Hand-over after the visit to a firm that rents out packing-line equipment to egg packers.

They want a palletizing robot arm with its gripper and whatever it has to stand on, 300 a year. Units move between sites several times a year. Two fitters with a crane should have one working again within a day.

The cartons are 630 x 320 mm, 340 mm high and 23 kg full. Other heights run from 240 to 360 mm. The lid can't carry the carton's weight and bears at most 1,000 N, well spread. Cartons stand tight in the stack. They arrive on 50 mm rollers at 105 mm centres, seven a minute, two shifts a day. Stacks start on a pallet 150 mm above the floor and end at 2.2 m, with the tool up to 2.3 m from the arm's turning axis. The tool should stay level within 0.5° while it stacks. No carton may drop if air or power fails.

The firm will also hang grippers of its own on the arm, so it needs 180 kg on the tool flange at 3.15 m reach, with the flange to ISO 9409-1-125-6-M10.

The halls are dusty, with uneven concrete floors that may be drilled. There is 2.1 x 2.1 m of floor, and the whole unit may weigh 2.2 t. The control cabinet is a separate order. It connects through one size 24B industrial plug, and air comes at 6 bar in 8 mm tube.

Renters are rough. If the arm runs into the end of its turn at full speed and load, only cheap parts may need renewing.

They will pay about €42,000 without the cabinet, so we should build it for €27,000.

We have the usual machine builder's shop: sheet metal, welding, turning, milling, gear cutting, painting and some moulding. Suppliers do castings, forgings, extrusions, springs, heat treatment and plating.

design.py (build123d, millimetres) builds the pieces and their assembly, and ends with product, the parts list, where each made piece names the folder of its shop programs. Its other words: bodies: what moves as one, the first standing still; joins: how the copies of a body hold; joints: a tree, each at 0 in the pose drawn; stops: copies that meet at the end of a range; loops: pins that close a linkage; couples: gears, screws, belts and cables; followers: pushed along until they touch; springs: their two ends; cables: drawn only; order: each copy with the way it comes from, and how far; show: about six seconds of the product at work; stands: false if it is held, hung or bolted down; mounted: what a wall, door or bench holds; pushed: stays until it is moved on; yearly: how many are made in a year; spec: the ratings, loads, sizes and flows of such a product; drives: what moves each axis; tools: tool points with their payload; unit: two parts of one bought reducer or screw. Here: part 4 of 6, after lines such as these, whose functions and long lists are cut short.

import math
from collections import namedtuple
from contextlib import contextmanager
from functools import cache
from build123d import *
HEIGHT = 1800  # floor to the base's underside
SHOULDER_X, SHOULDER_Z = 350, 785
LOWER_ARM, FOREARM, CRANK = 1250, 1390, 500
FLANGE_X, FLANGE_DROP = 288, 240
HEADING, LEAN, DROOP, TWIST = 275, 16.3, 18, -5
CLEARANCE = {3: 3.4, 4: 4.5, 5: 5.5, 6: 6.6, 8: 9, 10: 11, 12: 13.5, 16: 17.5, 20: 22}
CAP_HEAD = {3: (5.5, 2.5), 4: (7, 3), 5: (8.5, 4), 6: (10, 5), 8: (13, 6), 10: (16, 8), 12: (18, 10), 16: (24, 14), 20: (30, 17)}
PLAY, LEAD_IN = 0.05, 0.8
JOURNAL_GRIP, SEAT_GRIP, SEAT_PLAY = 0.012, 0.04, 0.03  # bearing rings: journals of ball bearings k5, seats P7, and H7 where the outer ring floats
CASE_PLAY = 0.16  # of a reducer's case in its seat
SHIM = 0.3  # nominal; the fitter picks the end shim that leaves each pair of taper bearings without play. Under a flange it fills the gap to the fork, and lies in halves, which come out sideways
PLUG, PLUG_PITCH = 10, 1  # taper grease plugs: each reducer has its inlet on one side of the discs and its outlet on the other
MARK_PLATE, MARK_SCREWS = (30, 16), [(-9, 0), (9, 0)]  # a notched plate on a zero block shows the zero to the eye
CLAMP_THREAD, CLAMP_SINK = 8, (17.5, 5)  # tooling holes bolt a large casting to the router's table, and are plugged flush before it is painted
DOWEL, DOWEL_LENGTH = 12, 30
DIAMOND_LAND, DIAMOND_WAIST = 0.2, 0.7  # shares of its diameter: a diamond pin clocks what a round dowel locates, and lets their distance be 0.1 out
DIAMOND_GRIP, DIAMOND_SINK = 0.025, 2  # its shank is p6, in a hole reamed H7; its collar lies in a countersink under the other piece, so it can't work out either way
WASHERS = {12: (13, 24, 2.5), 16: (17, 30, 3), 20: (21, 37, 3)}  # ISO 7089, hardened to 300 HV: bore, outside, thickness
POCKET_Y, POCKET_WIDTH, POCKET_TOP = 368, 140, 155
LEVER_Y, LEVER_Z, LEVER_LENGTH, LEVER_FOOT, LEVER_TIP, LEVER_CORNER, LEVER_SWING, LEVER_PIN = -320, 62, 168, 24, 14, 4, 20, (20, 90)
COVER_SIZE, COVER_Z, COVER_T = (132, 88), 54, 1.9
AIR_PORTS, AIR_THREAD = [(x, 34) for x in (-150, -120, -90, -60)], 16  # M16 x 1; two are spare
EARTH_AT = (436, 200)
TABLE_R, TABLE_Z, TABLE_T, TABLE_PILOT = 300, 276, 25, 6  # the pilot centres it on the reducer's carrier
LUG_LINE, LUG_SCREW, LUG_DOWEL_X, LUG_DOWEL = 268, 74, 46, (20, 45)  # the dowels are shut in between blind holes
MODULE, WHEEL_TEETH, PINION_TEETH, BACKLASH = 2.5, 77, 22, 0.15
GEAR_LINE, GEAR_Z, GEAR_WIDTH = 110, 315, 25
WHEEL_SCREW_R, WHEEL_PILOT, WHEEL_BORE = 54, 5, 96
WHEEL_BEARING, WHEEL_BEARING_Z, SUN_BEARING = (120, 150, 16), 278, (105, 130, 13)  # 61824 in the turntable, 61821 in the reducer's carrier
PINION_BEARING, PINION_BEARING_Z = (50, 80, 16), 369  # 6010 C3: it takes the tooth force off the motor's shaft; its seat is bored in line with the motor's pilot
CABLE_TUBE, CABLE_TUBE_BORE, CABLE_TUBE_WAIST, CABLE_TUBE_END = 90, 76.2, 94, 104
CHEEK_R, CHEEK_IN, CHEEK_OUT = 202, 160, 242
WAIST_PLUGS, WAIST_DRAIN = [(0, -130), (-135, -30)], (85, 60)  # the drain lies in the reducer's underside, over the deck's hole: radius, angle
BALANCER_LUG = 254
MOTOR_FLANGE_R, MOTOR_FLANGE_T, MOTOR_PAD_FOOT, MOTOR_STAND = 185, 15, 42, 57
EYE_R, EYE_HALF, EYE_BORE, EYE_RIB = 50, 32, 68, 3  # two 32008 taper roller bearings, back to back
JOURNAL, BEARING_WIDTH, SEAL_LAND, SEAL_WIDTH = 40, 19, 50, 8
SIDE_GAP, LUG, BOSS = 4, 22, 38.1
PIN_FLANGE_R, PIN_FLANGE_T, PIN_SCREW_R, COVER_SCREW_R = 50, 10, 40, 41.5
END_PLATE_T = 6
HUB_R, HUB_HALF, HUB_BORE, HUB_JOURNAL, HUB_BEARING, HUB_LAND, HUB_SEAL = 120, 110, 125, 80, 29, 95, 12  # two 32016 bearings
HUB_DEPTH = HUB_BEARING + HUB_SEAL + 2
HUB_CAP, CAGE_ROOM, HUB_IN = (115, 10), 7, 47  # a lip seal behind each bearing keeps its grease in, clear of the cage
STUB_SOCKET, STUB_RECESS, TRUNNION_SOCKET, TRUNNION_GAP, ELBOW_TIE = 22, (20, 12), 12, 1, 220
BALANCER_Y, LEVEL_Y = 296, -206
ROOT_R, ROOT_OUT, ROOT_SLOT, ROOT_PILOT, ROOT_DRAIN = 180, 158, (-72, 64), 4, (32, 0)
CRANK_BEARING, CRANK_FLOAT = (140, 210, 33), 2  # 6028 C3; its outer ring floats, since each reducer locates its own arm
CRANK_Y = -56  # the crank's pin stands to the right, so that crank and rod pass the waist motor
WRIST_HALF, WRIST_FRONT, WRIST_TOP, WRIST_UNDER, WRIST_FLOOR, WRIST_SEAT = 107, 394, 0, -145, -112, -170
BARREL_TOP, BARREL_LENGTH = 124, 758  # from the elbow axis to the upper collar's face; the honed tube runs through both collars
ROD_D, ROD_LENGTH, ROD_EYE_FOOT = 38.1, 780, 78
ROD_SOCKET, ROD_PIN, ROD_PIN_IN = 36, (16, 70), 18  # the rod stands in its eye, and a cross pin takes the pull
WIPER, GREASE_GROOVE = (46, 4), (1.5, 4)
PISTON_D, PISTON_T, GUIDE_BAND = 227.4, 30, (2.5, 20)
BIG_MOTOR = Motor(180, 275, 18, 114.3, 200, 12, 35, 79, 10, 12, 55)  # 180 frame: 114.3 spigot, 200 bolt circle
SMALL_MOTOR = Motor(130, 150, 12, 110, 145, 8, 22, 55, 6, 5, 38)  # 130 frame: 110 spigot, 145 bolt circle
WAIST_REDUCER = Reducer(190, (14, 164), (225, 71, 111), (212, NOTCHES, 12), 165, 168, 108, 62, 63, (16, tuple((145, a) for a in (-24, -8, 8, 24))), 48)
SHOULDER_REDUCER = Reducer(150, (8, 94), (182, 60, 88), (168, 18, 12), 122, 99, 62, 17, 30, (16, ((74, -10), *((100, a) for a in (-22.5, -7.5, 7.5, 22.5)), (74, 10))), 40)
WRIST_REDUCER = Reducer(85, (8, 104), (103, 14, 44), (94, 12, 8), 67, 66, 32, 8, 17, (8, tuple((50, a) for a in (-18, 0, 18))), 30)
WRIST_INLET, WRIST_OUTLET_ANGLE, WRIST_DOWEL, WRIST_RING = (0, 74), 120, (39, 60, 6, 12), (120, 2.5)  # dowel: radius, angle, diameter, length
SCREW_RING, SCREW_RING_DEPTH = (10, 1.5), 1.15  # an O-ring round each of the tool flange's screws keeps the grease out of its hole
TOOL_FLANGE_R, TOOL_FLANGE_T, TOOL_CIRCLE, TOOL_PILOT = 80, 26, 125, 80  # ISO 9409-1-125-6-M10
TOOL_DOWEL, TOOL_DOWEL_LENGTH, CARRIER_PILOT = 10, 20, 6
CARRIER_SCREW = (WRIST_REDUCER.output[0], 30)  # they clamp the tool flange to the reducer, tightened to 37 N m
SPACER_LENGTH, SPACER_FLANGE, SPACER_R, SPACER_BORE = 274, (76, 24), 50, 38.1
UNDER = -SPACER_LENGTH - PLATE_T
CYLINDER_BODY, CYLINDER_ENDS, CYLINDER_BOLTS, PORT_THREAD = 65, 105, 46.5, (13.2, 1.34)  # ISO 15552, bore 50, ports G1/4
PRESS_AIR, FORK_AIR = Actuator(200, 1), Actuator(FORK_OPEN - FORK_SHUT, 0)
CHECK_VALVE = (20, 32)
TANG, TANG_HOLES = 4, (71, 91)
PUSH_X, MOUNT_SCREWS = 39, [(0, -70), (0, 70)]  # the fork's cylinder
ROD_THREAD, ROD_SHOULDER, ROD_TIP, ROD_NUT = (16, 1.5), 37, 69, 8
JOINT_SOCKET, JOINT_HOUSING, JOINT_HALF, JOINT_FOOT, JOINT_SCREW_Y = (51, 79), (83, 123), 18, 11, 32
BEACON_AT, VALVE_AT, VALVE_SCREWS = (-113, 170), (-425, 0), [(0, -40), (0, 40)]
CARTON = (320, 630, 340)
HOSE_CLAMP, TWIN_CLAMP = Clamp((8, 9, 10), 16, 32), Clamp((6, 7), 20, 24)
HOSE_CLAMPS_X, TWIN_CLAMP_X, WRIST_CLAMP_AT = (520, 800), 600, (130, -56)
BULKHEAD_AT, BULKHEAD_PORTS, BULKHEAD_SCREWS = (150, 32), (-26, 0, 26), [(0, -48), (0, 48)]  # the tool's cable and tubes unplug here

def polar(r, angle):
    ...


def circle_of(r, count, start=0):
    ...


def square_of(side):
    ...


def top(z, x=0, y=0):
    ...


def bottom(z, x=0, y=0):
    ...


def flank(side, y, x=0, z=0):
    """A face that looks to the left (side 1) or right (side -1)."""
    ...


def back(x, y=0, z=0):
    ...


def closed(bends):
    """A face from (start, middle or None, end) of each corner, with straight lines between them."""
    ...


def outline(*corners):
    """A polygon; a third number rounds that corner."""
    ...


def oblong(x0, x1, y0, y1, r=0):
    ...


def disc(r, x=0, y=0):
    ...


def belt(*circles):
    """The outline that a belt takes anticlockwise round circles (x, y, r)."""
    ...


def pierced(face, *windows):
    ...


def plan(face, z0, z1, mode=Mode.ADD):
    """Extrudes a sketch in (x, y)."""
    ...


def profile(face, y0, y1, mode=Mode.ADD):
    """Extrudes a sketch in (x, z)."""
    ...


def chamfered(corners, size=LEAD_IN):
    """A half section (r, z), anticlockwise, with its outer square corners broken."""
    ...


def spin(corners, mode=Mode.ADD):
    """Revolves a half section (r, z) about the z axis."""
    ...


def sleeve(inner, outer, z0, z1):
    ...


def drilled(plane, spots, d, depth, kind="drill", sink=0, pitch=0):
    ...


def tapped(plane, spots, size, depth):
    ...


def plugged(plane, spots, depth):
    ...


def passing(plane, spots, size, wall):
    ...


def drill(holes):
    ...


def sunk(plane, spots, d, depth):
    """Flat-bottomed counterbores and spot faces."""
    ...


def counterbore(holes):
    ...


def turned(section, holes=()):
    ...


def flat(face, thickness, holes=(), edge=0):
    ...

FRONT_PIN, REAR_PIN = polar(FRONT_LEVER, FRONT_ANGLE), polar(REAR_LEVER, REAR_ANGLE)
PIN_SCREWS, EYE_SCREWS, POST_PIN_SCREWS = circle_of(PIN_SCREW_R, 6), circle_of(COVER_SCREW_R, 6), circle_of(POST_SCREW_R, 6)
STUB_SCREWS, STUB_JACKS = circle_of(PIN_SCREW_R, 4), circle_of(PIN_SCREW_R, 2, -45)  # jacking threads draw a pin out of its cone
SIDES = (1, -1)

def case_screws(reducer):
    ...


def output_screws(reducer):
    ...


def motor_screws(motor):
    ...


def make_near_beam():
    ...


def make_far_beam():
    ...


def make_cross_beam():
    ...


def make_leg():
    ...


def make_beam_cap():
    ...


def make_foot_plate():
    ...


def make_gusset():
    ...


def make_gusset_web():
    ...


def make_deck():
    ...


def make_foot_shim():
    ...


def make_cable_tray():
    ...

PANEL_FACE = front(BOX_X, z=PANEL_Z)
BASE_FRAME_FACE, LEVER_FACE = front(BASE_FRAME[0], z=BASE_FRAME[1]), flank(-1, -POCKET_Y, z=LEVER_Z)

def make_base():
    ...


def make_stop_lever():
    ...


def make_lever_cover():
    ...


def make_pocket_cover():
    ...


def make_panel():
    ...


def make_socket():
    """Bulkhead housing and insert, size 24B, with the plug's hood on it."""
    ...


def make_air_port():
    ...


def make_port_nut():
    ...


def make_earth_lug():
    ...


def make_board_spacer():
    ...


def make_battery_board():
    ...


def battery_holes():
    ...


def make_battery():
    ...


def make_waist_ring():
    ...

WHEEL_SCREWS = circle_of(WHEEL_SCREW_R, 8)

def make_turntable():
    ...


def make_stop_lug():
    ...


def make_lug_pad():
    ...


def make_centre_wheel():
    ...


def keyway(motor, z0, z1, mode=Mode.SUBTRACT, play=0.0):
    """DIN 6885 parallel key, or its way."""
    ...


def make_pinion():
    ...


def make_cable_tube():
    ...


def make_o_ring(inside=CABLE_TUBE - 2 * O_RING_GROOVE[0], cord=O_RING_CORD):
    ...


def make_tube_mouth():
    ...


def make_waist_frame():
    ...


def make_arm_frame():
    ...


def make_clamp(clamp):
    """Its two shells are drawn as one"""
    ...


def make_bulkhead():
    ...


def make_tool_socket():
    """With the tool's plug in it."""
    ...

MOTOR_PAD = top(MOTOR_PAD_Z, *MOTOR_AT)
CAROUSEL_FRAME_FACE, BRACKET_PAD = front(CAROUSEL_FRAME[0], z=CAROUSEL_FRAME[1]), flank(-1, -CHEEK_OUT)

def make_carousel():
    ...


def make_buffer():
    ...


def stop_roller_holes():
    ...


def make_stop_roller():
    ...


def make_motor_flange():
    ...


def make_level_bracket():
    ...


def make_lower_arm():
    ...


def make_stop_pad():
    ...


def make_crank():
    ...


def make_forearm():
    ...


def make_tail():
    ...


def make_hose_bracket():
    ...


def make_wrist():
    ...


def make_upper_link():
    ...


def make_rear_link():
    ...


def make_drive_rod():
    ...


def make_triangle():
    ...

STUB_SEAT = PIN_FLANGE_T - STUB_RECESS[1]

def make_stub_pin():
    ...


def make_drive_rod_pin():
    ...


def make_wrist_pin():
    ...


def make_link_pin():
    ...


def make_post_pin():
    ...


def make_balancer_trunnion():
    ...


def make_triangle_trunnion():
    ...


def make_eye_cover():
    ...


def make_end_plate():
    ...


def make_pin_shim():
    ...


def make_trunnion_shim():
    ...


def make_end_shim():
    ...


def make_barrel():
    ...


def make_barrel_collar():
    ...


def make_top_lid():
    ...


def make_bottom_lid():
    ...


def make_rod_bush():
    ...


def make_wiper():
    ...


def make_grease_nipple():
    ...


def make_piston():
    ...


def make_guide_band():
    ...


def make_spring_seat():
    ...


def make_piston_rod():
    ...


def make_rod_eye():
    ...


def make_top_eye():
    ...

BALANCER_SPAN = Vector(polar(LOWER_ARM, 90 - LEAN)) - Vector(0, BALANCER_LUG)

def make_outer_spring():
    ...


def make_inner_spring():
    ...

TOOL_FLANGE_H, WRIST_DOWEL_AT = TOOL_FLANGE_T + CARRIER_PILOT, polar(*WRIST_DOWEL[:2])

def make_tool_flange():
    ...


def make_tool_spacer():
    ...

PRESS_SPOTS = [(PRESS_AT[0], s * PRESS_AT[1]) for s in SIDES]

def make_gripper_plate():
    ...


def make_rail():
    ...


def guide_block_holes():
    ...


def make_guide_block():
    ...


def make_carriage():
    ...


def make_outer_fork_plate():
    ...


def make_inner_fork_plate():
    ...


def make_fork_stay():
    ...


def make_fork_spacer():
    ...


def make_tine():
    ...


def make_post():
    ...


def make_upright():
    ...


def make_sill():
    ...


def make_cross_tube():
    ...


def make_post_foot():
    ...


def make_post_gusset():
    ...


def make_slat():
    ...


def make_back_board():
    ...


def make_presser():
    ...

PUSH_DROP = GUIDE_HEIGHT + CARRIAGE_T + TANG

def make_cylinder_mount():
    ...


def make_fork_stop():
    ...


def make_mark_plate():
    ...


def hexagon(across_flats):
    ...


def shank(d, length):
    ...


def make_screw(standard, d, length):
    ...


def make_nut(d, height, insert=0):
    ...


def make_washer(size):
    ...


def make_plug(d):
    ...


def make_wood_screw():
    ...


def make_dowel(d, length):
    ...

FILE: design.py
def make_diamond_pin(d, length):
    """Its round half is pressed in up to the collar. Its head bears on two lands, and is relieved along x, toward the round dowel."""
    r, head, land, waist = (d + DIAMOND_GRIP) / 2, (d - PLAY) / 2, DIAMOND_LAND * d / 2, DIAMOND_WAIST * d / 2
    seat, rim, neck = length / 2 - DIAMOND_SINK + DIAMOND_GRIP / 2, d / 2 + DIAMOND_SINK - 0.6, length / 2 - PLAY
    with BuildPart() as diamond:
        spin(chamfered([(0, 0), (r, 0), (r, seat), (rim, seat + rim - r), (rim, neck), (head, neck), (head, length), (0, length)], d / 10))
        plan(pierced(disc(d), outline((waist, 0), (land, r), (-land, r), (-waist, 0), (-land, -r), (land, -r))), neck, length, Mode.SUBTRACT)
    return diamond.part


def make_cup(bore_d, outside, width):
    """Outer ring of a taper roller bearing; its thick edge is at z = 0."""
    wall = (outside - bore_d) / 2
    return turned([(outside / 2 - 0.42 * wall, 0), (outside / 2, 0), (outside / 2, width - 3), (outside / 2 - 0.16 * wall, width - 3)])


def make_cone(bore_d, outside, width):
    """Inner ring with its rollers."""
    wall = (outside - bore_d) / 2
    race = lambda z: outside / 2 - wall * (0.42 - 0.26 * z / (width - 3)) - PLAY
    rib = bore_d / 2 + 0.36 * wall
    return turned([(bore_d / 2, 0), (rib - 1, 0), (rib - 1, 1.5), (race(1.5), 1.5), (race(width - 3), width - 3), (rib, width - 1.7), (rib, width), (bore_d / 2, width)])


def make_ball_race(bore_d, outside, width, inner):
    """One ring of a deep-groove ball bearing; the outer one carries the balls and seals."""
    r = bore_d / 2 + 0.32 * (outside - bore_d) / 2
    groove = lambda gap: [(r + gap, 0.3 * width + gap), (r + gap - 2, 0.4 * width + gap), (r + gap - 2, 0.6 * width - gap), (r + gap, 0.7 * width - gap)]
    if inner:
        return turned([(bore_d / 2, 0), (r, 0), *groove(0), (r, width), (bore_d / 2, width)])
    rim = outside / 2 - 0.3 * (outside - bore_d) / 2
    return turned([(r + PLAY, 1), (rim, 1), (rim, 0), (outside / 2, 0), (outside / 2, width), (rim, width), (rim, width - 1), (r + PLAY, width - 1), *groove(PLAY)[::-1]])


def make_seal(bore_d, outside, width):
    lip = bore_d / 2
    return turned([(lip, 1.5), (lip + 2, 1.5), (lip + 2, width - 2), (outside / 2 - 2, width - 2), (outside / 2 - 2, 0), (outside / 2, 0), (outside / 2, width), (lip + 1, width), (lip, width - 2)])


SOCKET_STAND, END_SCREWS = {BIG_MOTOR: 22, SMALL_MOTOR: 8}, square_of(102)


def motor_rooms(motor):
    """Radius of the stator, and where the front bearing, stator, brake and rear bearing lie."""
    length = motor.length
    return 0.44 * motor.frame, (2, 0.07 * length), (0.12 * length, 0.66 * length), (0.7 * length, 0.88 * length), (0.93 * length, length - 2)


def make_motor_case(motor):
    half, length, notch = motor.frame / 2, motor.length, motor.circle / 2 / math.sqrt(2) - CAP_HEAD[motor.screw][0] / 2 - 2
    stator, near, _, _, far = motor_rooms(motor)
    ribs = [p for k in (-0.85, -0.68, -0.51, 0.44, 0.61, 0.78) for p in ((half, k * notch), (half - 2.5, k * notch), (half - 2.5, (k + 0.07) * notch), (half, (k + 0.07) * notch))]
    quarter = [(half, -notch), *ribs, (half, notch), (notch + 6, notch), (notch, notch + 6)]
    turns = lambda points: [(x * c - y * s, x * s + y * c) for c, s in ((1, 0), (0, 1), (-1, 0), (0, -1)) for x, y in points]
    corner = min(half - 12, math.sqrt((0.64 * motor.frame) ** 2 - half ** 2))
    with BuildPart() as case:
        plan(pierced(outline(*turns([(half, -corner), (half, corner)])), *(disc(CLEARANCE[motor.screw] / 2, *s) for s in motor_screws(motor))), 0, motor.flange)
        plan(outline(*turns(quarter)), motor.flange, length)
        plan(disc(motor.spigot / 2 - 0.02), -4, 0)
        plan(outline(*(p for k in range(0, 360, 15) for p in (polar(44, k), polar(44, k + 8), polar(41, k + 9), polar(41, k + 14)))), length, length + motor.cap - 8)
        plan(disc(39), length + motor.cap - 8, length + motor.cap)  # encoder cap
        plan(oblong(-35, -1, half - 30, half + SOCKET_STAND[motor], 4), length - 26, length + 12)  # power socket
        plan(oblong(-62, -36, 6, 28, 3), length + 14, length + motor.cap - 10)  # encoder socket
        if motor is BIG_MOTOR:
            counterbore(sunk(top(length), END_SCREWS, 8, 8))
        spin([(0, -4), (motor.shaft / 2 + 1, -4), (motor.shaft / 2 + 1, near[0]), (motor.shaft, near[0]), (motor.shaft, near[1] + 2), (stator, near[1] + 2), (stator, far[0] - 2), (motor.shaft, far[0] - 2),
              (motor.shaft, far[1]), (motor.shaft / 2 + 1, far[1]), (motor.shaft / 2 + 1, length + 3), (34, length + 3), (34, length + motor.cap - 4), (0, length + motor.cap - 4)], Mode.SUBTRACT)
    return case.part


def make_motor_screw():
    return make_screw("ISO4762", 8, 8)


def make_motor_stator(motor):
    outer, _, (z0, z1), _, _ = motor_rooms(motor)
    inner = 0.6 * outer
    return turned([(inner + 4, z0), (outer - 6, z0), (outer - 6, z0 + 14), (outer, z0 + 14), (outer, z1 - 14), (outer - 6, z1 - 14), (outer - 6, z1), (inner + 4, z1), (inner + 4, z1 - 14),
                   (inner, z1 - 14), (inner, z0 + 14), (inner + 4, z0 + 14)])


def rotor_holes(motor):
    return tapped(bottom(-motor.reach), [(0, 0)], motor.tap, 28)


def make_motor_rotor(motor):
    outer, _, (z0, z1), (b0, _), _ = motor_rooms(motor)
    r, drum = motor.shaft / 2, 0.6 * outer - 1
    with BuildPart() as rotor:
        spin(chamfered([(0, -motor.reach), (r, -motor.reach), (r, z0 + 14), (drum, z0 + 14), (drum, z1 - 14), (r, z1 - 14), (r, b0 + 7), (outer - 16, b0 + 7), (outer - 16, b0 + 12), (r, b0 + 12),
                        (r, motor.length), (5, motor.length), (5, motor.length + 22), (0, motor.length + 22)]))
        keyway(motor, 6 - motor.reach, -14, Mode.ADD, PLAY)
        drill(rotor_holes(motor))
    return rotor.part


def make_motor_brake(motor):
    outer, _, _, (z0, z1), _ = motor_rooms(motor)
    r = motor.shaft / 2 + 3
    return turned([(r, z0), (outer, z0), (outer, z1), (r, z1), (r, z0 + 12.3), (outer - 14, z0 + 12.3), (outer - 14, z0 + 6.7), (r, z0 + 6.7)])


def make_motor_bearing(motor):
    _, (z0, z1), _, _, _ = motor_rooms(motor)
    return turned(sleeve(motor.shaft / 2 + PLAY, motor.shaft, 0, z1 - z0 - 2))


def make_motor_encoder(motor):
    return turned(sleeve(5.5, 26, motor.length + 3, motor.length + 26))


def reducer_levels(reducer):
    """Where the planet gears end, and where the discs' room begins and ends."""
    return round(0.16 * reducer.length), round(0.4 * reducer.length), round(0.68 * reducer.length)


def main_bearings(reducer):
    _, z0, z1 = reducer_levels(reducer)
    width = round(0.14 * reducer.length)
    return width, (z0 - 1 - width, z1 + 1)


def reducer_room(reducer):
    return reducer.carrier + 0.55 * (reducer.case - reducer.carrier)


def posts(reducer, margin):
    size, spots = reducer.output
    return [belt(*((*polar(r, post + a), size / 2 + margin) for r, a in spots)) for post in (60, 180, 300)]


def wrist_case_holes():
    face = top(WRIST_REDUCER.span[1])
    return tapped(face, motor_screws(SMALL_MOTOR), 8, 16) + plugged(face, [WRIST_INLET], 13) + drilled(face, [WRIST_INLET], 6, 50)


def make_reducer_case(reducer):
    (z0, z1), (flange, f0, f1), room, r = reducer.span, reducer.flange, reducer_room(reducer), reducer.carrier + 0.3
    width, (b0, b1) = main_bearings(reducer)
    case = reducer.case - CASE_PLAY / 2
    rear = [(SMALL_MOTOR.spigot / 2, z1), (SMALL_MOTOR.spigot / 2, reducer.length + 4), (r, reducer.length + 4)] if reducer is WRIST_REDUCER else [(r, z1)]
    with BuildPart() as piece:
        spin(chamfered([(r, z0), (case, z0), (case, f0), (flange, f0), (flange, f1), (case, f1), (case, z1), *rear, (r, b1 + width), (room, b1 + width), (room, b0), (r, b0)]))
        add([Solid.make_cylinder(0.026 * room, b1 - b0 - width - 2, top(b0 + width + 1, *s)) for s in circle_of(room + 0.2, reducer.pins)])
        drill(passing(top(f1), case_screws(reducer), reducer.screws[2], f1 - f0) + (wrist_case_holes() if reducer is WRIST_REDUCER else []))
    return piece.part


def carrier_holes(reducer):
    size, rear = reducer.output[0], top(reducer.length)
    if reducer is SHOULDER_REDUCER:
        return passing(rear, output_screws(reducer), size, reducer.length)
    more = plugged(rear, [polar(*WAIST_DRAIN)], 55) if reducer is WAIST_REDUCER else drilled(bottom(0, *WRIST_DOWEL_AT), [(0, 0)], WRIST_DOWEL[2], 8)
    return tapped(bottom(0), output_screws(reducer), size, 2.1 * size) + more


def crank_radius(reducer):
    return round(0.16 * reducer.cranks)


def make_reducer_carrier(reducer):
    gears, z0, z1 = reducer_levels(reducer)
    with BuildPart() as carrier:
        spin(chamfered(sleeve(reducer.bore, reducer.carrier - PLAY, 0, z0)))
        spin(chamfered(sleeve(reducer.bore, reducer.carrier - PLAY, z1, reducer.length)))
        for post in posts(reducer, 4):
            plan(post, z0, z1)
        for spot in circle_of(reducer.cranks, 3):
            plan(disc(reducer.cranks - reducer.sun + 1, *spot), 0, gears + 1, Mode.SUBTRACT)
            plan(disc(crank_radius(reducer), *spot), 0, reducer.length - 4, Mode.SUBTRACT)
        if reducer is WAIST_REDUCER:
            spin(chamfered(sleeve(CABLE_TUBE / 2, reducer.bore + 2, reducer.length - 18, reducer.length)))
            spin(sleeve(0, SUN_BEARING[1] / 2, SUN_FOOT, SUN_FOOT + SUN_BEARING[2]), Mode.SUBTRACT)
        drill(carrier_holes(reducer))
    return carrier.part


def make_reducer_crankshaft(reducer):
    gears, z0, z1 = reducer_levels(reducer)
    r = crank_radius(reducer)
    with BuildPart() as shaft:
        plan(disc(reducer.cranks - reducer.sun - 0.3), 2, gears)
        plan(disc(r), gears, reducer.length - 4)
        plan(disc(r + 4, 1), z0 + 0.5, (z0 + z1) / 2)
        plan(disc(r + 4, -1), (z0 + z1) / 2, z1 - 0.5)
    return shaft.part


def make_cycloid_disc(reducer, throw):
    """Its lobes are drawn clear of the ring pins"""
    _, z0, z1 = reducer_levels(reducer)
    room, lobes = reducer_room(reducer), reducer.pins - 1
    tip = 0.974 * room - 0.3
    rim = closed([tuple(Vector(polar(tip - drop, 360 * (k + f) / lobes)) for f, drop in ((0.1, 2.5), (0.5, 0), (0.9, 2.5))) for k in range(lobes)])
    return flat(pierced(rim, disc(reducer.bore + 1), *posts(reducer, 6), *(disc(crank_radius(reducer) + 4, x + throw, y) for x, y in circle_of(reducer.cranks, 3))), (z1 - z0) / 2 - 1)


def make_main_bearing(reducer):
    return turned(sleeve(reducer.carrier + 0.03, reducer_room(reducer), 0, main_bearings(reducer)[0]))


GEAR_SCREW_SEAT = 15


def make_input_gear(reducer, motor, stand):
    """Sun gear and sleeve; `stand` is the motor's face, from the output face."""
    end, r, head, hole = stand - motor.reach, motor.shaft / 2, CAP_HEAD[motor.tap][0] / 2 + 0.5, CLEARANCE[motor.tap] / 2
    with BuildPart() as gear:
        spin(chamfered([(head, 2), (reducer.sun, 2), (reducer.sun, end - 10), (reducer.bore - 1, end - 10), (reducer.bore - 1, stand - 10), (r, stand - 10), (r, end), (hole, end),
                        (hole, GEAR_SCREW_SEAT), (head, GEAR_SCREW_SEAT)]))
        keyway(motor, end + 2, stand)
    return gear.part


SUN_TOP, SUN_FOOT = TABLE_Z - GEAR_Z - WHEEL_PILOT, WAIST_REDUCER.length - 20 - SUN_BEARING[2]


def sun_sleeve_holes():
    return tapped(bottom(SUN_TOP), WHEEL_SCREWS, 6, 14)


def make_sun_sleeve():
    upper, lower, sun, end = (WHEEL_BEARING[0] + JOURNAL_GRIP) / 2, SUN_BEARING[0] / 2 - 0.03, WAIST_REDUCER.sun - 0.02, SUN_FOOT + SUN_BEARING[2]
    return turned([(WHEEL_BORE / 2, SUN_TOP), (upper, SUN_TOP), (upper, TABLE_Z - WHEEL_BEARING_Z), (sun, TABLE_Z - WHEEL_BEARING_Z), (sun, SUN_FOOT - 6), (lower + 3, SUN_FOOT - 6),
                   (lower + 3, SUN_FOOT - 0.03), (lower, SUN_FOOT - 0.03), (lower, end), (WHEEL_BORE / 2, end)], sun_sleeve_holes())


def make_sun_bearing():
    return turned(sleeve(SUN_BEARING[0] / 2, SUN_BEARING[1] / 2, SUN_FOOT, SUN_FOOT + SUN_BEARING[2]))


def cylinder_holes():
    return tapped(bottom(0), square_of(CYLINDER_BOLTS), 8, 20)


def cylinder_port(actuator, port):
    return back(-CYLINDER_BODY / 2, z=(16, actuator.stroke + CYLINDER_ENDS - 16)[port])


def cylinder_thread(actuator):
    return drilled(cylinder_port(actuator, actuator.held), [(0, 0)], PORT_THREAD[0], 12, "tap", pitch=PORT_THREAD[1])


def reed_switches(actuator):
    """Clipped to a tie rod, one at each end of the stroke."""
    return [(-CYLINDER_BOLTS / 2 - 9, CYLINDER_BOLTS / 2, z) for z in (52, actuator.stroke + 52)]


def make_cylinder(actuator):
    half, length = CYLINDER_BODY / 2, actuator.stroke + CYLINDER_ENDS
    with BuildPart() as body:
        plan(oblong(-half, half, -half, half, 8), 0, 32)
        plan(oblong(-half, half, -half, half, 8), length - 32, length)
        plan(disc(28.5), 32, length - 32)
        for spot in square_of(CYLINDER_BOLTS):
            plan(disc(6, *spot), 32, length + 4)
        for x, y, z in reed_switches(actuator):
            plan(oblong(x - 4, x + 6, y - 5, y + 5, 1), z - 14, z + 14)
        plan(disc(19.9), -16, 0)
        extrude(cylinder_port(actuator, 1 - actuator.held).offset(-1) * disc(7), 17)  # push-in fitting, with a branch for the pilot tube
        counterbore(cylinder_thread(actuator))
        plan(disc(25), 36, length - 36, Mode.SUBTRACT)
        plan(disc(10.05), -16, 36, Mode.SUBTRACT)
        drill(cylinder_holes())
    return body.part


def make_check_valve():
    d, length = CHECK_VALVE
    with BuildPart() as valve:
        spin([*shank(PORT_THREAD[0], 9), (PORT_THREAD[0] / 2, 0), (d / 2 - 2, 0), (d / 2 - 2, 6), (d / 2, 6), (d / 2, length - 10), (7, length - 8), (7, length), (0, length)])
        plan(hexagon(17), 0, 5)
    return valve.part


def cylinder_rod_holes():
    return tapped(flank(-1, -TANG), [(0, -d) for d in TANG_HOLES], 8, 20)


def air_piston(actuator):
    near, far = 36.5 + actuator.stroke, actuator.stroke + CYLINDER_ENDS - 36.5
    return [(10, near), (24.95, near), (24.95, far), (0, far)]


def make_cylinder_rod():
    """Piston, rod and rod end, drawn in."""
    with BuildPart() as rod:
        spin([(0, -102), (15, -102), (15, -40), (10, -40), *air_piston(PRESS_AIR)])
        plan(oblong(-20, 20, -20, -TANG), -102, -57, Mode.SUBTRACT)
        drill(cylinder_rod_holes())
    return rod.part


def make_fork_cylinder_rod():
    """Piston and threaded rod, drawn in."""
    with BuildPart() as rod:
        spin([*shank(ROD_THREAD[0], ROD_TIP), (ROD_THREAD[0] / 2, -ROD_SHOULDER), (10, -ROD_SHOULDER), *air_piston(FORK_AIR)])
    return rod.part


JOINT_MIDDLE = -sum(JOINT_HOUSING) / 2


def joint_head(play=0):
    """The stud's head and neck, or their room in the housing; the ball seat on which the head tilts is drawn flat"""
    return [(0, JOINT_MIDDLE - 8), (13 + play, JOINT_MIDDLE - 8), (13 + play, JOINT_MIDDLE + 8), (7 + 3 * play, JOINT_MIDDLE + 8), (7 + 3 * play, -JOINT_SOCKET[1]), (0, -JOINT_SOCKET[1])]


def joint_stud_holes():
    return drilled(top(-JOINT_SOCKET[0]), [(0, 0)], ROD_THREAD[0], 22, "tap", pitch=ROD_THREAD[1])


def make_joint_stud():
    with BuildPart() as stud:
        plan(hexagon(24), -JOINT_SOCKET[1], -JOINT_SOCKET[0])
        spin(joint_head())
        counterbore(joint_stud_holes())
    return stud.part


def make_joint_housing():
    (near, far), foot = JOINT_HOUSING, JOINT_SCREW_Y + 10
    with BuildPart() as housing:
        plan(oblong(-JOINT_HALF, JOINT_HALF, -JOINT_HALF, JOINT_HALF, 6), -far, -near)
        profile(pierced(oblong(-foot, foot, JOINT_MIDDLE - 14, JOINT_MIDDLE + 14, 6), *(disc(CLEARANCE[8] / 2, s * JOINT_SCREW_Y, JOINT_MIDDLE) for s in SIDES)), TANG - JOINT_FOOT, TANG)
        spin(joint_head(1), Mode.SUBTRACT)
    return housing.part


def beacon_holes():
    return tapped(bottom(0), [(0, 0)], 8, 20)


def make_beacon_base():
    return turned([(0, 0), (36, 0), (36, 36), (45, 46), (45, 56), (0, 56)], beacon_holes())


def make_beacon_dome():
    with BuildPart() as dome:
        spin([(40, 56), (43, 56), (43, 132, 40), (0, 132), (0, 129), (40, 129, 37)])
    return dome.part

def valve_holes():
    return tapped(top(0), VALVE_SCREWS, 6, 15)


def make_valve_island():
    with BuildPart() as valves:
        plan(oblong(-45, 45, -55, 55, 3), -24, 0)
        for y in (-30, 0, 30):
            plan(oblong(-38, 30, y - 11, y + 11, 2), -58, -24)
            plan(oblong(-62, -38, y - 10, y + 10, 2), -64, -28)
        drill(valve_holes())
    return valves.part


def make_carton():
    x, y, z = CARTON
    return flat(oblong(-x / 2, x / 2, -y / 2, y / 2, 4), z)


# ================================================================ frames
LEFT, RIGHT, FLIP = Rot(-90, 0, 0), Rot(90, 0, 0), Rot(180, 0, 0)  # turn z to the left, to the right, downward
BASE = Pos(0, 0, HEIGHT)
TURN = BASE * Rot(0, 0, HEADING)
SHOULDER = TURN * Pos(SHOULDER_X, 0, SHOULDER_Z)
ARM, CRANK_ARM = SHOULDER * Rot(0, LEAN, 0), SHOULDER * Rot(0, DROOP, 0)
ELBOW = ARM * Pos(0, 0, LOWER_ARM) * Rot(0, -LEAN, 0)
FORE = ELBOW * Rot(0, DROOP, 0)
WRIST = FORE * Pos(FOREARM, 0, 0) * Rot(0, -DROOP, 0)
FLANGE = WRIST * Pos(FLANGE_X, 0, -FLANGE_DROP)
TOOL = FLANGE * Rot(0, 0, TWIST)
CRANK_PIN, TAIL_PIN = CRANK_ARM * Pos(-CRANK, CRANK_Y, 0), FORE * Pos(-CRANK, 0, 0)
FRONT_TOP, HORN = (frame * Pos(FRONT_PIN[0], LEVEL_Y, FRONT_PIN[1]) for frame in (ELBOW, WRIST))
REAR_TOP, REAR_FOOT = (frame * Pos(REAR_PIN[0], LEVEL_Y, REAR_PIN[1]) for frame in (ELBOW, SHOULDER))
ROD_END = SHOULDER * Pos(0, BALANCER_Y, BALANCER_LUG) * Rot(0, math.degrees(math.atan2(BALANCER_SPAN.X, BALANCER_SPAN.Y)), 0)
BALANCER = ROD_END * Pos(0, 0, BALANCER_SPAN.length)
BARREL_FOOT = BALANCER * Pos(0, 0, -BARREL_TOP - BARREL_LENGTH)
PANEL, EARTH = BASE * PANEL_FACE.location, BASE * Pos(*EARTH_AT, POCKET_TOP)
STOP_LEVER, BASE_GRIP, CAROUSEL_GRIP = BASE * flank(-1, LEVER_Y + BOSS / 2, z=LEVER_Z).location, BASE * BASE_FRAME_FACE.location, TURN * CAROUSEL_FRAME_FACE.location
BULKHEAD, WRIST_CLAMP = (WRIST * Pos(*at, WRIST_FLOOR) for at in (BULKHEAD_AT, WRIST_CLAMP_AT))
WAIST_GEARBOX = Pos(0, 0, TABLE_Z) * FLIP
WRIST_GEARBOX = FLANGE * Pos(0, 0, TOOL_FLANGE_T)
WAIST_MOTOR, WHEEL = TURN * MOTOR_PAD.location * Rot(0, 0, -90), TURN * Rot(0, 0, GEAR_LINE + 180 / WHEEL_TEETH)
WRIST_MOTOR = WRIST_GEARBOX * Pos(0, 0, WRIST_REDUCER.span[1]) * Rot(0, 0, 90)
SHOULDER_STAND = CHEEK_OUT + MOTOR_STAND - ROOT_OUT + ROOT_PILOT
SHOULDER_MOTORS = {1: SHOULDER * Pos(0, CHEEK_OUT + MOTOR_STAND, 0) * LEFT, -1: SHOULDER * Pos(0, -CHEEK_OUT - MOTOR_STAND, 0) * RIGHT * Rot(0, 0, 90)}
PRESS_CYLINDERS = [TOOL * Pos(*spot, -SPACER_LENGTH) for spot in PRESS_SPOTS]
FORK_CYLINDER = TOOL * back(PUSH_X, z=UNDER - PUSH_DROP).location


def point(frame, x=0, y=0, z=0):
    return [round(v, 3) for v in (frame * Pos(x, y, z)).position]


def way(frame, x=0, y=0, z=1):
    return [round(v, 6) for v in ((frame * Pos(x, y, z)).position - frame.position).normalized()]


UP, DOWN, ACROSS = [0, 0, 1], [0, 0, -1], way(TURN, 0, 1, 0)

# ================================================================ pieces
WHITE, GREY, BLACK, YELLOW = "#e8e8ee paint", "#4a5058 paint", "#141416 paint", "#dcd878 plastic"
IRON, DUCTILE, CAST_ALLOY, STEEL, ALLOY, PIN_STEEL, GEAR_STEEL = ("cast iron", "ductile iron", "aluminium A356", "mild steel S235", "aluminium 6061-T6", "alloy steel 42CrMo4",
                                                                 "case-hardening steel 16MnCr5")
PIECES, MAKERS, PLACES, BODIES, JOINS, STEPS = {}, {}, {}, {"ground": []}, [], [[]]


def made(name, maker, material, finish, **more):
    PIECES[name], MAKERS[name] = {"folder": name.lower().replace(" ", "_"), "material": material, "finish": finish, **more}, maker


def bought(name, maker, what, finish="steel", material="steel C45", grams=None, holes=(), **more):
    threads = [{"male": False, "d": h.d, "pitch": h.pitch, "from": list(h.plane.origin), "to": list(h.plane.origin - h.plane.z_dir * h.depth)} for h in holes if h.kind == "tap"]
    PIECES[name] = {"bought": what, "finish": finish, "material": material, **({"grams": grams} if grams else {}), **({"threads": threads} if threads else {}), **more}
    MAKERS[name] = maker


def male(d, pitch, length, start=0):
    return [{"male": True, "d": d, "pitch": pitch, "from": [0, 0, -start], "to": [0, 0, -length]}]


for name, maker in (("Near beam", make_near_beam), ("Far beam", make_far_beam), ("Cross beam", make_cross_beam), ("Leg", make_leg), ("Beam cap", make_beam_cap), ("Foot plate", make_foot_plate),
                    ("Gusset", make_gusset), ("Gusset web", make_gusset_web), ("Deck", make_deck), ("Level bracket", make_level_bracket), ("Barrel", make_barrel),
                    ("Barrel collar", make_barrel_collar), ("Top lid", make_top_lid), ("Bottom lid", make_bottom_lid)):
    made(name, maker, STEEL, WHITE)
for name, maker in (("Stop lug", make_stop_lug), ("Stop lever", make_stop_lever)):
    made(name, maker, "structural steel S355", WHITE)
made("Waist ring", make_waist_ring, IRON, WHITE)
for name, maker in (("Base", make_base), ("Turntable", make_turntable), ("Carousel", make_carousel), ("Lower arm", make_lower_arm), ("Crank", make_crank), ("Drive rod", make_drive_rod),
                    ("Triangle", make_triangle), ("Wrist", make_wrist), ("Rod eye", make_rod_eye), ("Top eye", make_top_eye)):
    made(name, maker, DUCTILE, WHITE)
for name, maker in (("Forearm", make_forearm), ("Tail", make_tail), ("Upper link", make_upper_link), ("Rear link", make_rear_link)):
    made(name, maker, CAST_ALLOY, WHITE)  # T6, yield 165 MPa or more: sent out to a heat treater between casting and machining
for name, maker in (("Stub pin", make_stub_pin), ("Link pin", make_link_pin), ("Post pin", make_post_pin), ("Balancer trunnion", make_balancer_trunnion),
                    ("Triangle trunnion", make_triangle_trunnion), ("Drive rod pin", make_drive_rod_pin), ("Wrist pin", make_wrist_pin)):
    made(name, maker, PIN_STEEL, WHITE)
for name, maker in (("Motor flange", make_motor_flange), ("Eye cover", make_eye_cover), ("Tool spacer", make_tool_spacer)):
    made(name, maker, ALLOY, WHITE)
for name, maker in (("Centre wheel", make_centre_wheel), ("Pinion", make_pinion)):
    made(name, maker, GEAR_STEEL, "steel")
for name, maker in (("Pocket cover", make_pocket_cover), ("Panel", make_panel), ("Hose bracket", make_hose_bracket), ("End plate", make_end_plate),
                    ("Cable tube", make_cable_tube), ("Piston", make_piston), ("Spring seat", make_spring_seat), ("Lever cover", make_lever_cover), ("Bulkhead", make_bulkhead),
                    ("Mark plate", make_mark_plate)):
    made(name, maker, STEEL, "zinc steel")
for name, maker in (("Carriage", make_carriage), ("Outer fork plate", make_outer_fork_plate), ("Inner fork plate", make_inner_fork_plate), ("Fork stay", make_fork_stay),
                    ("Fork spacer", make_fork_spacer), ("Post", make_post), ("Upright", make_upright), ("Sill", make_sill), ("Cross tube", make_cross_tube), ("Post foot", make_post_foot),
                    ("Post gusset", make_post_gusset), ("Slat", make_slat), ("Presser", make_presser)):
    made(name, maker, STEEL, GREY)
for name, maker in (("Gripper plate", make_gripper_plate), ("Cylinder mount", make_cylinder_mount), ("Fork stop", make_fork_stop)):
    made(name, maker, ALLOY, "aluminium")
for name, maker in (("Pin shim", make_pin_shim), ("Trunnion shim", make_trunnion_shim), ("End shim", make_end_shim), ("Foot shim", make_foot_shim)):
    made(name, maker, "steel DC01", "steel")
made("Tool flange", make_tool_flange, "steel C45", "chrome")
made("Tine", make_tine, "structural steel S355", "zinc steel")
made("Piston rod", make_piston_rod, "hardened shaft steel", "chrome")
made("Rod bush", make_rod_bush, "phosphor bronze", "bronze")
made("Outer spring", make_outer_spring, "spring steel", "blackened steel")
made("Inner spring", make_inner_spring, "spring steel", "blackened steel")
made("Stop pad", make_stop_pad, "rubber NBR", YELLOW)
made("Lug pad", make_lug_pad, "TPU", "#9a9ca2 plastic")  # polyurethane, 95 Shore A
made("Back board", make_back_board, "pine", "pine")
made("Battery board", make_battery_board, "FR4", "green")

bought("Cable tray", make_cable_tray, "wire mesh cable tray 130 x 95 x 1600", "zinc steel", STEEL)
bought("Socket", make_socket, "industrial connector 24B, bulkhead housing, modular inserts and latched hood with two M32 cable glands, 630 V 40 A", "#a9adb2 paint", "aluminium A380", 940)
bought("Air port", make_air_port, "bulkhead push-in fitting M16 x 1 for 8 mm tube, with its nut", "chrome", "brass C360", 30, threads=male(AIR_THREAD, 1, 16))
bought("Port nut", make_port_nut, PIECES["Air port"]["bought"], "chrome", "brass C360", threads=[{"male": False, "d": AIR_THREAD, "pitch": 1, "from": [0, 0, 0], "to": [0, 0, 4]}])
bought("Tool socket", make_tool_socket, "panel socket M16 x 1, 19 poles, with its nut and keyed plug", "chrome", "brass C360", 60, threads=male(AIR_THREAD, 1, 16))
bought("Socket nut", make_port_nut, PIECES["Tool socket"]["bought"], "chrome", "brass C360", threads=PIECES["Port nut"]["threads"])
bought("Waist frame", make_waist_frame, "split cable entry frame, size 24, with eleven strain-relief grommets", "black plastic", "PA6-GF30")
bought("Arm frame", make_arm_frame, "split cable entry frame, one row, with five strain-relief grommets", "black plastic", "PA6-GF30")
bought("Hose clamp", lambda: make_clamp(HOSE_CLAMP), "split block clamp for three lines of 8", "black plastic", "PP")
bought("Twin clamp", lambda: make_clamp(TWIN_CLAMP), "split block clamp for lines of 12 and 6", "black plastic", "PP")
bought("Tube mouth", make_tube_mouth, "push-in conduit bushing for a 76 bore", "black plastic", "PA6")
bought("Earth lug", make_earth_lug, "crimp ring terminal M8 for 10 mm2", "zinc steel", "brass C360")
bought("Board spacer", make_board_spacer, "hexagon spacer M3 x 10, male and female", "brass", "brass C360",
       threads=[*male(3, 0.5, 3), {"male": False, "d": 3, "pitch": 0.5, "from": [0, 0, 10], "to": [0, 0, 3]}])
bought("Battery", make_battery, "encoder battery pack 3.6 V, two ER14505 primary cells, in a case", "black plastic", "ABS", 60, battery_holes())
bought("Buffer", make_buffer, "polyurethane buffer 46 x 32 with M8 stud", YELLOW, "TPU", 75, threads=male(8, 1.25, 12))
bought("Stop roller", make_stop_roller, "polyurethane stop 56 x 40 on a steel core, tapped M20", YELLOW, "TPU", 320, stop_roller_holes())
bought("Lug dowel", lambda: make_dowel(*LUG_DOWEL), "hardened dowel pin with air flat ISO 8735, {} m6 x {}".format(*LUG_DOWEL), material="bearing steel 100Cr6")
for name, sizes in (("Diamond pin", (DOWEL, DOWEL_LENGTH)), ("Tool diamond pin", (TOOL_DOWEL, TOOL_DOWEL_LENGTH))):
    bought(name, lambda s=sizes: make_diamond_pin(*s), "hardened and ground diamond locating pin with collar, {} x {}, shank p6, head e8".format(*sizes), material="bearing steel 100Cr6")
bought("O-ring", make_o_ring, "O-ring 85 x 3 NBR", "black rubber", "rubber NBR")
bought("Flange ring", lambda: make_o_ring(*WRIST_RING), "O-ring {} x {} NBR".format(*WRIST_RING), "black rubber", "rubber NBR")
bought("Screw ring", lambda: make_o_ring(*SCREW_RING), "O-ring {} x {} NBR".format(*SCREW_RING), "black rubber", "rubber NBR")
bought("Guide band", make_guide_band, "piston guide strip {1} x {0}, bronze-filled PTFE".format(*GUIDE_BAND), "#6b4a32 plastic", "PTFE", flexible=True)
bought("Wiper", make_wiper, f"rod wiper {ROD_D} x {WIPER[0]} x {WIPER[1]} NBR", "black rubber", "rubber NBR")
bought("Grease nipple", make_grease_nipple, "grease nipple DIN 71412 A, M6", "zinc steel", threads=male(6, 1, 5.5))
bought("Grease plug", lambda: make_plug(PLUG), f"taper screw plug DIN 906 M{PLUG} x {PLUG_PITCH}, coated with sealant", "zinc steel", threads=male(PLUG, PLUG_PITCH, 8))
bought("Rail", make_rail, "linear guide, size 20, 960 long")
bought("Guide block", make_guide_block, "linear guide, size 20, 960 long", holes=guide_block_holes())
for name, actuator, grams, end in (("Cylinder", PRESS_AIR, 1500, "rod end"), ("Fork cylinder", FORK_AIR, 1650, "threaded rod")):
    what = f"air cylinder ISO 15552, 50 x {actuator.stroke}, 6 bar, with {end}, adjustable end cushions, an exhaust throttle in its push-in fitting and two reed switches"
    bought(name, lambda a=actuator: make_cylinder(a), what, "aluminium", ALLOY, grams, cylinder_holes() + cylinder_thread(actuator))
bought("Cylinder rod", make_cylinder_rod, PIECES["Cylinder"]["bought"], "chrome", grams=900, holes=cylinder_rod_holes())
bought("Fork cylinder rod", make_fork_cylinder_rod, PIECES["Fork cylinder"]["bought"], "chrome", grams=1020, threads=male(*ROD_THREAD, ROD_TIP, ROD_SHOULDER))
bought("Joint stud", make_joint_stud, "floating joint M{} x {} with foot, 1 mm off centre and 5 degrees".format(*ROD_THREAD), "zinc steel", holes=joint_stud_holes())
bought("Joint housing", make_joint_housing, PIECES["Joint stud"]["bought"], "blackened steel")
bought("Check valve", make_check_valve, "pilot-operated check valve G1/4 for 8 mm tube, with exhaust throttle, opens from 1 bar", "aluminium", ALLOY, 45, threads=male(*PORT_THREAD, 9))
bought("Beacon base", make_beacon_base, "amber LED beacon 24 V 3 W", "#d8d8dc plastic", "ABS", 120, beacon_holes())
bought("Beacon dome", make_beacon_dome, "amber LED beacon 24 V 3 W", "#d98a10 plastic", "PC")
bought("Valve island", make_valve_island, "valve island, three 5/2 bistable solenoid valves 24 V 1.5 W, two of them behind 2 bar regulators, with pressure switch and eight sensor inputs", "#3a3c40 paint", ALLOY, 900, valve_holes())
bought("Carton", make_carton, "egg carton 630 x 320 x 340, full", "#a07c52 paint", "card", 23000, prop=True)
for name, sizes in (("Dowel", (DOWEL, DOWEL_LENGTH)), ("Tool dowel", (TOOL_DOWEL, TOOL_DOWEL_LENGTH)), ("Carrier dowel", WRIST_DOWEL[2:]), ("Lever pin", LEVER_PIN), ("Rod pin", ROD_PIN)):
    PIECES[name], MAKERS[name] = {"bought": "ISO2338 {}x{}".format(*sizes)}, lambda s=sizes: make_dowel(*s)
PIECES["Plug"], MAKERS["Plug"] = {"bought": f"ISO4026 M{CLAMP_THREAD}x8", "finish": WHITE}, lambda: make_plug(CLAMP_THREAD)
PIECES["Nut"], MAKERS["Nut"] = {"bought": "ISO4032 M4"}, lambda: make_nut(4, 3.2)
PIECES["Lock nut"], MAKERS["Lock nut"] = {"bought": "ISO7040 M8"}, lambda: make_nut(8, 9.2, 2.4)
PIECES["Rod nut"], MAKERS["Rod nut"] = {"bought": "ISO4035 M{}x{}".format(*ROD_THREAD)}, lambda: make_nut(ROD_THREAD[0], ROD_NUT)
for name, size in (("Flange washer", 12), ("Washer", 16), ("Base washer", 20)):
    PIECES[name], MAKERS[name] = {"bought": f"ISO7089 M{size} 300 HV"}, lambda s=size: make_washer(s)
PIECES["Wood screw"], MAKERS["Wood screw"] = {"bought": "TAPPING 4.8x25"}, make_wood_screw

for name, number, sizes in (("Pivot", "32008", (JOURNAL, EYE_BORE, BEARING_WIDTH)), ("Elbow", "32016", (HUB_JOURNAL, HUB_BORE, HUB_BEARING))):
    what = f"taper roller bearing {number}, {sizes[0]} x {sizes[1]} x {sizes[2]}"
    bought(f"{name} cup", lambda s=sizes: make_cup(*s), what, material="bearing steel 100Cr6")
    bought(f"{name} cone", lambda s=sizes: make_cone(*s), what, material="bearing steel 100Cr6")
for name, number, sizes in (("Pinion", "6010 C3", PINION_BEARING), ("Wheel", "61824", WHEEL_BEARING), ("Crank", "6028 C3", CRANK_BEARING)):
    what = f"sealed ball bearing {number}, {sizes[0]} x {sizes[1]} x {sizes[2]}"
    bought(f"{name} outer ring", lambda s=sizes: make_ball_race(*s, False), what, material="bearing steel 100Cr6")
    bought(f"{name} inner ring", lambda s=sizes: make_ball_race(*s, True), what, material="bearing steel 100Cr6")
for name, sizes in (("Pivot seal", (SEAL_LAND, EYE_BORE, SEAL_WIDTH)), ("Elbow seal", (HUB_LAND, HUB_BORE, HUB_SEAL)), ("Inner elbow seal", (HUB_JOURNAL, *HUB_CAP))):
    bought(name, lambda s=sizes: make_seal(*s), "shaft lip seal {} x {} x {} NBR".format(*sizes), "black rubber", "rubber NBR")

for name, motor, what, grams in (("Motor", BIG_MOTOR, "AC servo motor 400 V 5.5 kW, 35 N m, 3000 rpm peak, with shaft seal, 24 V brake and absolute encoder", (6500, 11500, 6200, 3200, 350, 150)),
                                 ("Wrist motor", SMALL_MOTOR, "AC servo motor 400 V 2 kW, 9.5 N m, 3000 rpm peak, with shaft seal, 24 V brake and absolute encoder", (2000, 3300, 1500, 1000, 55, 150))):
    for (part, maker, finish), mass in zip((("case", make_motor_case, BLACK), ("stator", make_motor_stator, "copper"), ("rotor", make_motor_rotor, "steel"), ("brake", make_motor_brake, "blackened steel"),
                                            ("bearing", make_motor_bearing, "steel"), ("encoder", make_motor_encoder, "black plastic")), grams):
        bought(f"{name} {part}", lambda f=maker, m=motor: f(m), what, finish, ALLOY if part == "case" else "steel C45", mass, rotor_holes(motor) if part == "rotor" else ())
bought("Motor screw", make_motor_screw, PIECES["Motor case"]["bought"], "zinc steel")
for name, reducer, what in (("Waist", WAIST_REDUCER, "hollow two-stage cycloidal reducer, 4400 N m, with main bearings, seal and the lower bearing of its input gear"),
                            ("Shoulder", SHOULDER_REDUCER, "two-stage cycloidal reducer, 4900 N m, with main bearings and seal"),
                            ("Wrist", WRIST_REDUCER, "two-stage cycloidal reducer, 500 N m, with main bearings, seal and motor flange")):
    bought(f"{name} reducer case", lambda r=reducer: make_reducer_case(r), what, holes=wrist_case_holes() if name == "Wrist" else ())
    bought(f"{name} carrier", lambda r=reducer: make_reducer_carrier(r), what, holes=carrier_holes(reducer))
    bought(f"{name} crankshaft", lambda r=reducer: make_reducer_crankshaft(r), what)
    bought(f"{name} first disc", lambda r=reducer: make_cycloid_disc(r, 1), what)
    bought(f"{name} second disc", lambda r=reducer: make_cycloid_disc(r, -1), what)
    bought(f"{name} main bearing", lambda r=reducer: make_main_bearing(r), what)
bought("Waist input gear", make_sun_sleeve, PIECES["Waist carrier"]["bought"], holes=sun_sleeve_holes())
bought("Waist input bearing", make_sun_bearing, PIECES["Waist carrier"]["bought"], material="bearing steel 100Cr6")
bought("Shoulder input gear", lambda: make_input_gear(SHOULDER_REDUCER, BIG_MOTOR, SHOULDER_STAND), PIECES["Shoulder carrier"]["bought"])
bought("Wrist input gear", lambda: make_input_gear(WRIST_REDUCER, SMALL_MOTOR, WRIST_REDUCER.span[1]), PIECES["Wrist carrier"]["bought"])


# ================================================================ assembly, in its order
def place(piece, body, *places):
    names = []
    for location in places:
        PLACES.setdefault(piece, []).append(location)
        names.append(f"{piece}-{len(PLACES[piece])}")
    BODIES.setdefault(body, []).extend(names)
    return names


def step(names, direction, travel, **more):
    STEPS[-1].append({"put": names, "from": direction, "travel": travel, **more})
    return names


def fit(piece, body, location, direction=None, travel=150):
    """One copy in a step of its own; it comes along its own z unless a direction is given."""
    return step(place(piece, body, location), direction or way(location), travel)[0]


def casting(piece, body, at, clamps, direction=None, travel=150):
    """With its tooling holes plugged."""
    with bench(f"plugged {piece.lower()}", direction or way(at), travel):
        name = fit(piece, body, at)
        for hole in clamps:
            if hole.kind == "tap":
                fit("Plug", body, at * hole.plane.location, travel=20)
    return name


def join(how, first, *others):
    JOINS.extend([first, other, how] for other in others)


@contextmanager
def bench(name, direction, travel):
    """What is put together aside, and then goes in as one."""
    STEPS.append([])
    yield
    steps = STEPS.pop()
    STEPS[-1].append({"group": name, "steps": steps})
    step([f"@{name}"], direction, travel)


SCREW_NAMES = {"ISO4762": "Screw", "ISO4017": "Bolt", "ISO10642": "Countersunk screw", "ISO7380": "Button screw"}


def screws(size, length, body, seat, spots, standard="ISO4762", above=5):
    """Screws whose heads bear on the xy plane of `seat`. Those without a lock nut get thread locker, which also seals the threads that open into grease.
    Cap screws from M10, and those of the tool flange's size, are class 12.9, in zinc flake."""
    piece, grade = f"{SCREW_NAMES[standard]} M{size}x{length}", " 12.9, zinc flake" if standard == "ISO4762" and (size >= 10 or (size, length) == CARRIER_SCREW) else ""
    PIECES[piece], MAKERS[piece] = {"bought": f"{standard} M{size}x{length}{grade}", "finish": "zinc steel"}, lambda: make_screw(standard, size, length)
    return step(place(piece, body, *(seat * Pos(*s) for s in spots)), way(seat), length + above)


def washered(piece, size, length, body, seat, spots, standard="ISO4762"):
    """Screws on hardened washers."""
    step(place(piece, body, *(seat * Pos(*s) for s in spots)), way(seat), 20)
    screws(size, length, body, seat * lift(WASHERS[size][2]), spots, standard)


def mark_plate(body, seat):
    fit("Mark plate", body, seat, travel=20)
    screws(4, 8, body, seat * lift(COVER_T), MARK_SCREWS)


def screw_in(piece, body, seat, spots=((0, 0),), travel=20):
    return step(place(piece, body, *(seat * Pos(*s) for s in spots)), way(seat), travel)


def dowels(host, body, face, spots, pieces=("Dowel", "Diamond pin"), length=DOWEL_LENGTH):
    """A round dowel, and a diamond pin whose lands stand square to the line between them."""
    (x0, y0), (x1, y1) = spots
    line = Rot(0, 0, math.degrees(math.atan2(y1 - y0, x1 - x0)))
    join("press", host, *(fit(piece, body, face * Pos(*spot, -length / 2) * line, travel=40) for piece, spot in zip(pieces, spots)))


def lift(z):
    return Pos(0, 0, z)


def opposite(direction):
    return [-v for v in direction]


def bearings(eye, body, pin_body, centre, sealed=SIDES, size="Pivot", half=EYE_HALF):
    """Two taper roller bearings from either side of an eye whose middle is the xy plane of `centre`."""
    depth, width = (EYE_HALF - EYE_RIB, BEARING_WIDTH) if size == "Pivot" else (HUB_DEPTH, HUB_BEARING)
    for s in SIDES:
        seat = (centre if s > 0 else centre * FLIP) * lift(half - depth)
        if size == "Elbow":
            join("press", eye, fit("Inner elbow seal", body, seat * lift(-CAGE_ROOM) * FLIP, way(seat), 80))
        join("press", eye, step(place(f"{size} cup", body, seat) + place(f"{size} cone", pin_body, seat), way(seat), 60)[0])
        if s in sealed:
            join("press", eye, fit(f"{size} seal", body, seat * lift(width + 1), travel=30))


def close_eye(body, pin_body, centre, length=25):
    """End plate and cover on the +z side of an eye."""
    seat = centre * lift(EYE_RIB + BEARING_WIDTH)
    fit("End shim", pin_body, seat * lift(-SHIM), travel=30)
    fit("End plate", pin_body, seat, travel=30)
    screws(12, length, pin_body, seat * lift(END_PLATE_T), [(0, 0)])
    fit("Eye cover", body, centre * lift(EYE_HALF), travel=30)
    screws(5, 14, body, centre * lift(EYE_HALF + 5), EYE_SCREWS)


def shimmed(piece, body, seat):
    step(place(piece, body, seat, seat * Rot(0, 0, 180)), way(seat), 30)
    return seat * lift(SHIM)


def grip(piece, body, at, spots, height, length, travel=30):
    """A frame or clamp of the harness."""
    fit(piece, body, at, travel=travel)
    screws(5, length, body, at * lift(height), spots)


def pin(piece, body, seat, spots=PIN_SCREWS, size=6, length=20, travel=110):
    fit(piece, body, seat, travel=travel)
    screws(size, length, body, seat * lift(PIN_FLANGE_T), spots)


def fork_pin(piece, section, body, frame, fork):
    """The pin from the left, and the stub pin over its tip from the right."""
    left, tip = shimmed("Pin shim", body, frame * fork[0].location), section[0][1]
    pin(piece, body, left, STUB_SCREWS, travel=round(5 - tip))
    screws(8, 10, body, left * lift(PIN_FLANGE_T), [(0, 0)], "ISO7380")
    fit("End shim", body, left * lift(tip) * FLIP, travel=30)
    right = shimmed("Pin shim", body, frame * fork[1].location)
    pin("Stub pin", body, right, STUB_SCREWS)
    screws(12, 30, body, right * lift(STUB_SEAT), [(0, 0)], above=STUB_RECESS[1])


def ball_bearing(name, shaft, outer_body, inner_body, seat, direction):
    """Pressed onto its shaft; the outer ring floats."""
    join("press", shaft, step(place(f"{name} outer ring", outer_body, seat) + place(f"{name} inner ring", inner_body, seat), direction, 60)[1])


def reducer(name, sizes, case_body, out_body, case_at, out_at):
    _, z0, z1 = reducer_levels(sizes)
    return [*place(f"{name} reducer case", case_body, case_at), *place(f"{name} carrier", out_body, out_at),
            *place(f"{name} main bearing", case_body, *(case_at * lift(z) for z in main_bearings(sizes)[1])),
            *place(f"{name} crankshaft", out_body, *(out_at * Pos(*s) for s in circle_of(sizes.cranks, 3))),
            *place(f"{name} first disc", out_body, out_at * lift(z0 + 0.5)), *place(f"{name} second disc", out_body, out_at * lift((z0 + z1) / 2 + 0.5))]

def servo(name, motor, body, rotor_body, at, rotor_at=None):
    _, near, _, _, far = motor_rooms(motor)
    return step([*place(f"{name} case", body, at), *place(f"{name} rotor", rotor_body, rotor_at or at), *(place(f"{name} {part}", body, at)[0] for part in ("stator", "brake", "encoder")),
                 *place(f"{name} bearing", body, at * lift(near[0]), at * lift(far[1] - near[1] + near[0] + 2)),
                 *place("Motor screw", body, *(at * Pos(*s, motor.length) for s in END_SCREWS if motor is BIG_MOTOR))], way(at), 250)


def input_gear(piece, motor, body, at, length):
    """Keyed onto the motor's shaft, and drawn up by one screw."""
    fit(piece, body, at, way(at, z=-1), motor.reach + 10)
    screws(motor.tap, length, body, at * lift(GEAR_SCREW_SEAT) * FLIP, [(0, 0)], above=GEAR_SCREW_SEAT)
